Our wet benches lose wafers and small samples to hand tools that corrode, shed metal or cross at the tips.
We want wafer tweezers, used by hand, that live in acid, base and solvent.

1. Volume: 2,000 a year.
2. Hold SEMI M1 wafers of 50.8, 76.2 and 100 mm diameter (0.28, 0.38 and 0.525 mm thick, up to 10 g) by the edge, hanging or flat. Pick them up from a flat bench too.
3. Also lift coupons, slides and stir bars: the tips open at least 18 mm and reopen by themselves.
4. The jaws dip 50 mm deep. Fingers stay behind that line and must not slide toward the liquid.
5. Survive hydrofluoric, hydrochloric, nitric and sulphuric acid, peroxide mixtures, potassium hydroxide and common solvents, at 5 to 120 °C, and autoclaving at 121 °C. A scratch must not expose anything that corrodes. Rinse water must drain from every cavity.
6. Close with no more than 12 N on each side, anywhere on the grip.
7. Closed tips meet within 1 mm sideways, even when fingers push up to 5 N off line.
8. Lie open in our rinse tray's 230 x 50 mm compartment.
9. Weigh no more than 110 g.
10. Works cost below €25 each, with no more than €3,000 of tooling before the first delivery.
11. The maker is a small machine shop that cuts plastics and metals on three-axis mills and a lathe. One person assembles by hand.

## Design

**What the bath and the hand ask for**

A 100 mm wafer weighs just under 10 g, or 0.1 N. Hanging, with a friction of 0.1 on two faces, it needs 0.1 / (2 x 0.1) = 0.5 N of grip. Strength is therefore not the difficulty. The hard needs are chemical resistance right through, a light closing force, and tips that still meet when the fingers push sideways.

**A material that can be scratched**

| Option | Result |
|---|---|
| Coated spring steel | Slim and springy, but one scratch opens the steel to acid |
| Polypropylene | Cheap, but too soft at 120 °C and attacked by hot nitric acid |
| PEEK | Stiff, but concentrated sulphuric acid dissolves it |
| Moulded PFA | Resists the baths, but a corrosion-resistant mould would exceed the €3,000 tooling limit |
| Solid PTFE, cut from stock | Resists every listed liquid and needs only standard cutters; soft, and it creeps |

I choose solid, unfilled PTFE for every piece. The layout has to deal with its softness.

**One U instead of two arms and a joint**

Two arms screwed together at the rear would save plate, but add a crevice and a joint that creeps loose. A single U cut from plate has neither. Its bend and rear arms are the spring, and the U is cut in the open position, so it rests free of stress with the tips 21 mm apart.

The tool is 200 mm long, 47 mm wide and 11.5 mm thick, and weighs about 90 g. A 15 mm plate would bring it to 90 x 15 / 11.5 = 117 g, over the limit.

**How wide the spring may be**

The bend and rear arms are 10 mm wide. With a modulus of 600 MPa, EI = 600 x 11.5 x 10³ / 12 = 575,000 N·mm². Summing the bending from the crown of the bend to the fingers gives 1.6 mm of tip travel per newton at mid-waist, so 10.5 mm takes about 6.5 N. At the rear of the waist the lever is shorter and it takes about 11 N. A 12 mm spring would need about 19 N there and miss the limit.

The worst closing stress is inside the bend: 11 N x 72 mm = 790 N·mm, over a section modulus of 192 mm³, times 1.35 for the tight curve, or 5.6 MPa. I take yield as about 12 MPa.

**Where the fingers sit**

The waist runs from about 78 to 123 mm behind the tips and is about 8.6 mm wide. Ahead of it each outer face rises 6 mm to a steep shoulder, meant to stop the fingers before the 50 mm dip line. A rounded 2.3 mm rise would be too little above hydrofluoric acid. The tray sets the height: 47 mm across the shoulders leaves (50 - 47) / 2 = 1.5 mm free on each side. The guide goes just ahead of the shoulder, where the arm is about 10 mm wide.

**Keeping soft tips in line**

The arms are only (11.5 / 10)² = 1.3 times stiffer sideways than in closing. One newton off line at mid-waist therefore moves an unguided tip by more than 1 mm, so a guide is needed.

| Guide | Result |
|---|---|
| None | Tips cross under a 5 N side push |
| Pin behind the fingers, 150 mm from the tips | 0.25 mm of play each way grows to 0.25 x 195 / 45 = 1.1 mm at the tips |
| Pin ahead of the fingers, 57 mm from the tips | 0.25 x 195 / 138 = 0.35 mm at the tips |

The third wins. The 6 mm pin's front edge is 54 mm from the tips, behind the dip line.

Each arm swings about asin(10.5 / 195) = 3.1°, so the pin tilts 6 to 7° in the far arm as it slides some 13 to 15 mm. I estimate that its back edge sweeps 1.7 mm toward the bend. A round hole for that sweep would be 7.7 mm and give 0.85 mm of play each way, or 1.2 mm at the tips. The guide is therefore 6.5 mm across the thickness and lengthens only along the arm, by a flare of 7.6°, to 7.9 mm at the outer face.

**Holding the pin without glue**

Glue does not bond well to PTFE, and a press fit creeps loose. The pin screws into a blind M6 x 0.75 seat in the near arm until a 4 mm dog point bears on the floor. Just over seven turns engage. The lead angle is atan(0.75 / (π x 5.5)) = 2.5°, so a pull along the pin doesn't unscrew it at a friction of 0.05. Its flanks are cut 0.1 mm full to turn stiffly. That tightness creeps too, so the pin's hold after repeated closing and heating has to be tested.

A 5 N side force at the guide's mouth, 18.4 mm from the seat, gives 92 N·mm. On a thread root of about 5.1 mm that is 7 MPa.

A 2 mm drain from the underside opens the space round the dog point, which would otherwise trap acid.

**Tips for a thin wafer**

The gripping faces are flat and 9.2 mm high at the tips. They slope 1.3°, less than the arm's swing, so the jaws meet at their ends first and touch a wafer only near its edge. A bevel of about 30° behind each tip leaves a 0.15 mm edge to start under a flat sample. With the bevel flat on the bench, the edge stands 0.15 x cos 30° = 0.13 mm high, under half the thinnest wafer. A 0.4 mm edge at 45° would stand 0.28 mm high and push that wafer along. The backs of the jaws are rounded.

**Two pieces, cut from stock**

| Piece | Material | Process | What it asks of the shape |
|---|---|---|---|
| Body | PTFE plate | Three-axis milling, then cross holes on edge | One plate thickness; inside corners of 7 mm radius or more; a 15.2 mm narrowest gap that passes a 12 mm cutter |
| Guide pin | Ground 6 mm PTFE rod | Turning | Stock diameter kept; 0.5 mm lead-ins; no head |

At 2,000 a year, milling needs no dedicated tool beyond simple nests. A foot of spare plate steadies the arms during cutting and comes off last. The seat is drilled and tapped through the guide, so the 6.5 mm guide must be the larger hole. Only the plate and rod are bought.

**Putting it together**

1. Deburr and wash both pieces, and let them settle at room temperature.
2. Rest the near arm in a soft nest.
3. Pass the pin, thread first, through the guide from outside and across the gap.
4. Press the far arm inward to bare more of the pin, and turn it by its free end in a soft collet until the dog point seats. Air leaves by the drain.
5. Close the jaws several times to check sliding, tip alignment and return.
6. Rinse, dry and bag with the jaws open.

**Check against the brief**

| Need | Verdict |
|---|---|
| 1. 2,000 a year | Not shown. Stock plate and rod and standard cutters suit it, but the machining time of 2,000 bodies has to be worked out against the shop's hours |
| 2. Hold wafers | Missed under a hard pinch, which can drop a thin wafer: the arms need the stops described below. With a light pinch, to be tested. For a hanging wafer, 0.5 N of grip should cost about 1.5 N more at the fingers; one held flat overhangs the tips and needs more |
| 2. Pick up from a bench | To be tested at all three sizes: the edge stands 0.13 mm high, against 0.28 mm for the thinnest wafer. Whether so thin an edge in soft PTFE can be cut cleanly and keeps its shape has to be tried |
| 3. Opening | Met new, 21 mm against 18 mm; return after long use, and the lifting of coupons, slides and stir bars, to be tested |
| 4. Dip and fingers | Position met: the shoulder's crest is about 69 mm from the tips. The hold of its steep 6 mm rise on wet gloves is to be tested |
| 5. Chemicals and heat | Liquids met by the material, which is the same right through. It also bears the autoclave's 121 °C, but the opening afterwards and the spring force at 120 °C are to be tested |
| 5. Draining | To be tested: the guide is open at both ends and the seat has a drain, but the thread may hold a film |
| 6. Closing force | About 11 N at the worst place by calculation, against 12 N; to be tested, as a modulus above about 650 MPa would miss and call for a narrower spring |
| 7. Tip alignment | Play gives 0.5 mm at the loosest fit; under a 5 N push, to be tested |
| 8. Tray | Met: 200 x 47 mm in 230 x 50 mm |
| 9. Mass | Met: about 90 g against 110 g |
| 10. Cost | Not costed. Stock material, two pieces and no mould serve it; plate, labour and nests must be priced against €25 each and €3,000 of tooling |
| 11. Maker | Met: milling, turning and hand assembly |

These points stay open:

- PTFE creeps, so the tool must be stored open. A full 70 N pinch may reach yield and cost some opening, so the stops below must also keep the bend under yield.
- Squeezing harder does not always grip harder. Past a pinch of about 25 N the jaws start to meet behind a thin wafer, and its grip falls. A wafer dropped into acid can splash someone, so before release the arms need stops between them along the whole grip, which touch once the thinnest wafer is held but before the jaws meet behind it, tried at 70 N at both ends of the grip. Their height and slope have to be worked out for each place of the fingers, because the arms bend differently and a stop that touches ahead of the fingers can lever the tips open.
- A wafer held on edge with the tweezers level can swivel down in the slippery jaws. They need a wider contact or a rest for its edge, still to be designed.
- The closed pin stands about 15 mm out of the far jaw and can catch on a carrier. It must be shortened, or the buyer asked what room the carriers leave.
- The guide clears the pin's estimated sweep by only about 0.1 mm, so free sliding must be tested.

The model doesn't yet have the stops between the arms, nor a wider contact or rest for the wafer's edge.

design.py (build123d, millimetres) builds the pieces and their assembly, and ends with product, the parts list, where each made piece names the folder of its shop programs. Its other words: bodies: what moves as one, the first standing still; after: joints that move first; stops: copies that meet at the end of a range; order: each copy with the way it comes from, and how far; show: about six seconds of the product at work; limbs: a latch, tab or flap that bends as part of its piece; yearly: how many are made in a year; spec: the ratings, loads, sizes and flows of such a product; tolerances: datums, sizes and fits that matter, by piece.

FILE: design.py
"""Solid PTFE tweezers, 200 mm: a springy U body and a guide pin."""
from math import asin, atan2, degrees, hypot

from build123d import *


LENGTH = 200
WIDTH = 47  # across the shoulders; the tray is 50 wide
THICKNESS = 11.5
OPENING = 21

# Plan of one arm: x from the tips, y from the centre line
TIP_WIDTH = 4
SHOULDER = Vector(65, 20.2)  # foot of its front slope, clear of the guide
CREST = Vector(68, WIDTH / 2), Vector(71, WIDTH / 2)  # its steep rear face stops the fingers
WAIST_FRONT = Vector(73.5, 17.5)
WAIST_REAR = Vector(124.5, 16.2)
HIP = Vector(141, 21)
THROAT = Vector(127, 7.6)
BEND_RADIUS = 18
SPRING_WIDTH = 10  # bend and rear arms; sets the closing force
CREST_RADIUS = 2
CORNER_RADIUS = 7
EDGE_RADIUS = 1

# Jaws: a cone rounds their backs, and the tips are thinned and bevelled
CONE_START, CONE_START_RADIUS = -1, 5.8
CONE_END, CONE_END_RADIUS = 63, 7.9
TIP_HEIGHT = 9.2
TAPER_LENGTH = 18
TIP_LAND = 0.15  # about half the thinnest wafer
BEVEL_LENGTH = 8

# Pin: a length of stock rod, screwed into the near arm until its dog point bears on the floor
PIN_X = 57
PIN_DIAMETER = 6
PITCH = 0.75  # M6 fine, which locks itself even in PTFE
THREAD_LENGTH = 7  # on the pin; it runs out beyond the mouth of the seat
THREAD_TIGHT = 0.1  # the pin's flanks are cut this much full, so that it turns stiffly
SEAT_FLOOR = -17.5  # y of the seat's flat floor
DOG_DIAMETER, DOG_LENGTH = 4, 2.3
CHAMFER = 0.5  # on the free end and the lead of the thread
DRAIN_DIAMETER = 2  # vents and rinses the room round the dog point, from the underside

# Guide through the far arm
GUIDE_DIAMETER = 6.5  # its round mouth, and its width across the thickness, which keeps the tips in line
GUIDE_X = PIN_X + 0.15  # the pin drifts toward the bend on closing
GUIDE_FLARE = 1.5  # it lengthens outward by this much, as the pin tilts on closing
BREAKOUT = 0.5  # the guide's cut runs this far past each face

MID = THICKNESS / 2
PIN_LENGTH = HIP.Y - SEAT_FLOOR
TAP_DRILL = PIN_DIAMETER - PITCH
THREAD_END = SEAT_FLOOR + 1.5 * PITCH  # y at which the tap stops
DRAIN = Vector(PIN_X, SEAT_FLOOR + DOG_LENGTH / 2)
TIP = Vector(0, OPENING / 2)
TIP_BACK = TIP + (0, TIP_WIDTH)
BEND = Vector(LENGTH - BEND_RADIUS, 0)
# The rear arms leave the bend on a tangent; ACROSS is square to them
SPLAY = degrees(atan2(HIP.Y, BEND.X - HIP.X) - asin(BEND_RADIUS / hypot(HIP.Y, BEND.X - HIP.X)))
ACROSS = Vector(0, 1).rotate(Axis.Z, -SPLAY)
# The cone's axis runs along the jaw, half a thickness inside its back
JAW_PLANE = Plane(TIP_BACK, x_dir=SHOULDER - TIP_BACK, z_dir=(0, 0, 1))
CONE_PLANE = Plane(JAW_PLANE.location * Pos(0, -MID, MID))


def face_y(x):
    """The gripping face of the far arm at x."""
    return TIP.Y + (THROAT.Y - TIP.Y) * x / THROAT.X


def back_y(x):
    """The back of the far jaw at x."""
    return TIP_BACK.Y + (SHOULDER.Y - TIP_BACK.Y) * x / SHOULDER.X


# y at which the guide's cut starts and ends
GUIDE_MOUTH, GUIDE_BACK = face_y(PIN_X) - BREAKOUT, back_y(PIN_X) + BREAKOUT


def body_plan():
    """The U as it lies on the plate, with square tips."""
    inner_radius = BEND_RADIUS - SPRING_WIDTH
    knee = HIP - ACROSS * SPRING_WIDTH
    with BuildSketch() as plan:
        with BuildLine():
            arm = Polyline(BEND + ACROSS * inner_radius, knee, THROAT, TIP, TIP_BACK, SHOULDER, *CREST,
                           WAIST_FRONT, WAIST_REAR, HIP, BEND + ACROSS * BEND_RADIUS)
            inner = RadiusArc(arm @ 0, (LENGTH - SPRING_WIDTH, 0), inner_radius)
            outer = RadiusArc(arm @ 1, (LENGTH, 0), BEND_RADIUS)
            Line(inner @ 1, outer @ 1)
        make_face()
        for corner in CREST:
            fillet(plan.vertices().sort_by_distance(corner)[0], CREST_RADIUS)
        for corner in (SHOULDER, WAIST_FRONT, WAIST_REAR, knee):
            fillet(plan.vertices().sort_by_distance(corner)[0], CORNER_RADIUS)
        mirror(about=Plane.XZ)
    return plan.sketch


def tip_bevels():
    """The corners that come off the square tips."""
    with BuildSketch() as bevels:
        Polygon((0, TIP.Y + TIP_LAND), (BEVEL_LENGTH, back_y(BEVEL_LENGTH)), (0, WIDTH / 2), align=None)
        mirror(about=Plane.XZ)
    return bevels.sketch


def make_body():
    plan, bevels = body_plan(), tip_bevels()
    with BuildPart() as body:
        extrude(plan, amount=THICKNESS, dir=(0, 0, 1))
        rims = body.edges().filter_by(Plane.XY)
        fillet(rims - rims.group_by(Axis.X)[0], EDGE_RADIUS)

        # Rounded backs of the jaws, running out before the shoulders
        with BuildSketch(Plane(CONE_PLANE.location * Rot(-90, 0, 0))):
            Polygon((CONE_START, CONE_START_RADIUS), (CONE_END, CONE_END_RADIUS),
                    (CONE_END, THICKNESS), (CONE_START, THICKNESS), align=None)
        back = revolve(axis=Axis(CONE_PLANE.origin, CONE_PLANE.x_dir), revolution_arc=180, mode=Mode.PRIVATE)
        add([back, back.mirror(Plane.XZ)], mode=Mode.SUBTRACT)

        # Tips thinned from both faces
        with BuildSketch(Plane.XZ.shift_origin((0, 0, MID))):
            Polygon((0, TIP_HEIGHT / 2), (TAPER_LENGTH, MID), (0, MID), align=None)
            mirror(about=Plane.XZ)
        extrude(amount=WIDTH / 2, both=True, mode=Mode.SUBTRACT)

        # Bevels that slip under a flat sample
        extrude(bevels, amount=THICKNESS, dir=(0, 0, 1), mode=Mode.SUBTRACT)

        # Guide: a drilled hole, flared toward the bend
        with BuildSketch(Plane.XY.offset(MID)):
            Polygon((GUIDE_X, GUIDE_MOUTH), (GUIDE_X + GUIDE_FLARE, GUIDE_BACK), (GUIDE_X, GUIDE_BACK), align=None)
        extrude(amount=GUIDE_DIAMETER / 2, both=True, mode=Mode.SUBTRACT)
        for flare in (0, GUIDE_FLARE):
            with BuildSketch(Plane((GUIDE_X, GUIDE_MOUTH, MID), x_dir=(0, 0, 1), z_dir=(0, 1, 0))):
                Circle(GUIDE_DIAMETER / 2)
            way = Vector(flare, GUIDE_BACK - GUIDE_MOUTH)
            extrude(amount=way.length, dir=way.normalized(), mode=Mode.SUBTRACT)

        # Blind seat, drilled and tapped through the guide, and its drain
        with Locations(Plane((PIN_X, 0, MID), z_dir=(0, -1, 0))):
            for diameter, depth in ((TAP_DRILL, -SEAT_FLOOR), (PIN_DIAMETER, -THREAD_END)):
                Cylinder(diameter / 2, depth, align=(Align.CENTER, Align.CENTER, Align.MIN), mode=Mode.SUBTRACT)
        with Locations(DRAIN):
            Hole(DRAIN_DIAMETER / 2, MID)
    return body.part


def make_guide_pin():
    radius, dog = PIN_DIAMETER / 2, DOG_DIAMETER / 2
    with BuildPart() as pin:
        with BuildSketch(Plane.XZ):
            Polygon((0, 0), (dog, 0), (dog, DOG_LENGTH), (radius - CHAMFER, DOG_LENGTH), (radius, DOG_LENGTH + CHAMFER),
                    (radius, PIN_LENGTH - CHAMFER), (radius - CHAMFER, PIN_LENGTH), (0, PIN_LENGTH), align=None)
        revolve(axis=Axis.Z)
    return pin.part


if __name__ == "__main__":
    assembly = Compound(children=[
        Location((0, 0, 0)) * make_body(),  # Body-1
        Location((PIN_X, SEAT_FLOOR, MID), (-90, 0, 0)) * make_guide_pin(),  # Guide pin-1
    ])

ROOT = Vector(LENGTH - SPRING_WIDTH / 2, 3)  # beside the crown of the bend, where it flexes most
SWING = round(degrees(asin(TIP.Y / ROOT.X)), 2)  # each arm, until the tips meet

product = {
    "name": "PTFE wafer tweezers, 200 mm",
    "yearly": 2000,
    "pieces": {
        "Body": {"folder": "body", "material": "PTFE", "finish": "white plastic",
                 "threads": [{"male": False, "d": PIN_DIAMETER, "pitch": PITCH,
                              "from": [PIN_X, -face_y(PIN_X), MID], "to": [PIN_X, THREAD_END, MID]}]},
        "Guide pin": {"folder": "guide_pin", "material": "PTFE", "finish": "white plastic",
                      "threads": [{"male": True, "d": PIN_DIAMETER, "pitch": PITCH,
                                   "from": [0, 0, DOG_LENGTH], "to": [0, 0, DOG_LENGTH + THREAD_LENGTH]}]},
    },
    "bodies": {"tweezers": ["Body-1", "Guide pin-1"]},
    "limbs": [
        {"name": "near arm", "of": "Body-1", "box": [[-1, -WIDTH, -1], [LENGTH + 1, -ROOT.Y, THICKNESS + 1]],
         "at": [ROOT.X, -ROOT.Y, MID], "axis": [0, 0, -1], "range": [0, SWING], "with": ["Guide pin-1"]},
        {"name": "far arm", "of": "Body-1", "box": [[-1, ROOT.Y, -1], [LENGTH + 1, WIDTH, THICKNESS + 1]],
         "at": [ROOT.X, ROOT.Y, MID], "axis": [0, 0, 1], "range": [0, SWING], "after": {"near arm": SWING}},
    ],
    "stops": [{"joint": "far arm", "at": SWING, "between": ["far arm", "near arm"]}],
    # The pin goes through the guide and is screwed home by its free end
    "order": [{"put": ["Body-1"]}, {"put": ["Guide pin-1"], "from": [0, 1, 0], "travel": PIN_LENGTH}],
    "show": [
        {"move": {"near arm": SWING, "far arm": SWING}, "seconds": 1.5},
        {"move": {"near arm": 0, "far arm": 0}, "seconds": 1.5},
    ] * 2,
    "tolerances": {
        "Body": {"general": "ISO 2768-mK",
                 "features": [{"at": [GUIDE_X - GUIDE_DIAMETER / 2, (GUIDE_MOUTH + GUIDE_BACK) / 2, MID], "size": "H11"}]},
        "Guide pin": {"general": "ISO 2768-mK", "features": [{"at": [PIN_DIAMETER / 2, 0, PIN_LENGTH / 2], "size": "h11"}]},
    },
    "spec": {
        "size": [LENGTH, WIDTH, THICKNESS],
        "grams": 90,
        # The flat jaws take a SEMI M1 wafer by its edge; they have no standard size
        "mates": [["Body-1", "flat gripping jaws"]], "wafer": 100,
        "wetted": ["Body-1", "Guide pin-1"], "meets": ["HF", "HCl", "HNO3", "H2SO4", "H2O2", "KOH"],
        "range_c": [-200, 250],  # what the material bears, unloaded
        "celsius": [5, 120],  # the baths that the jaws work in
        "use": "hand-held, wet", "drop_mm": 1000,
    },
}
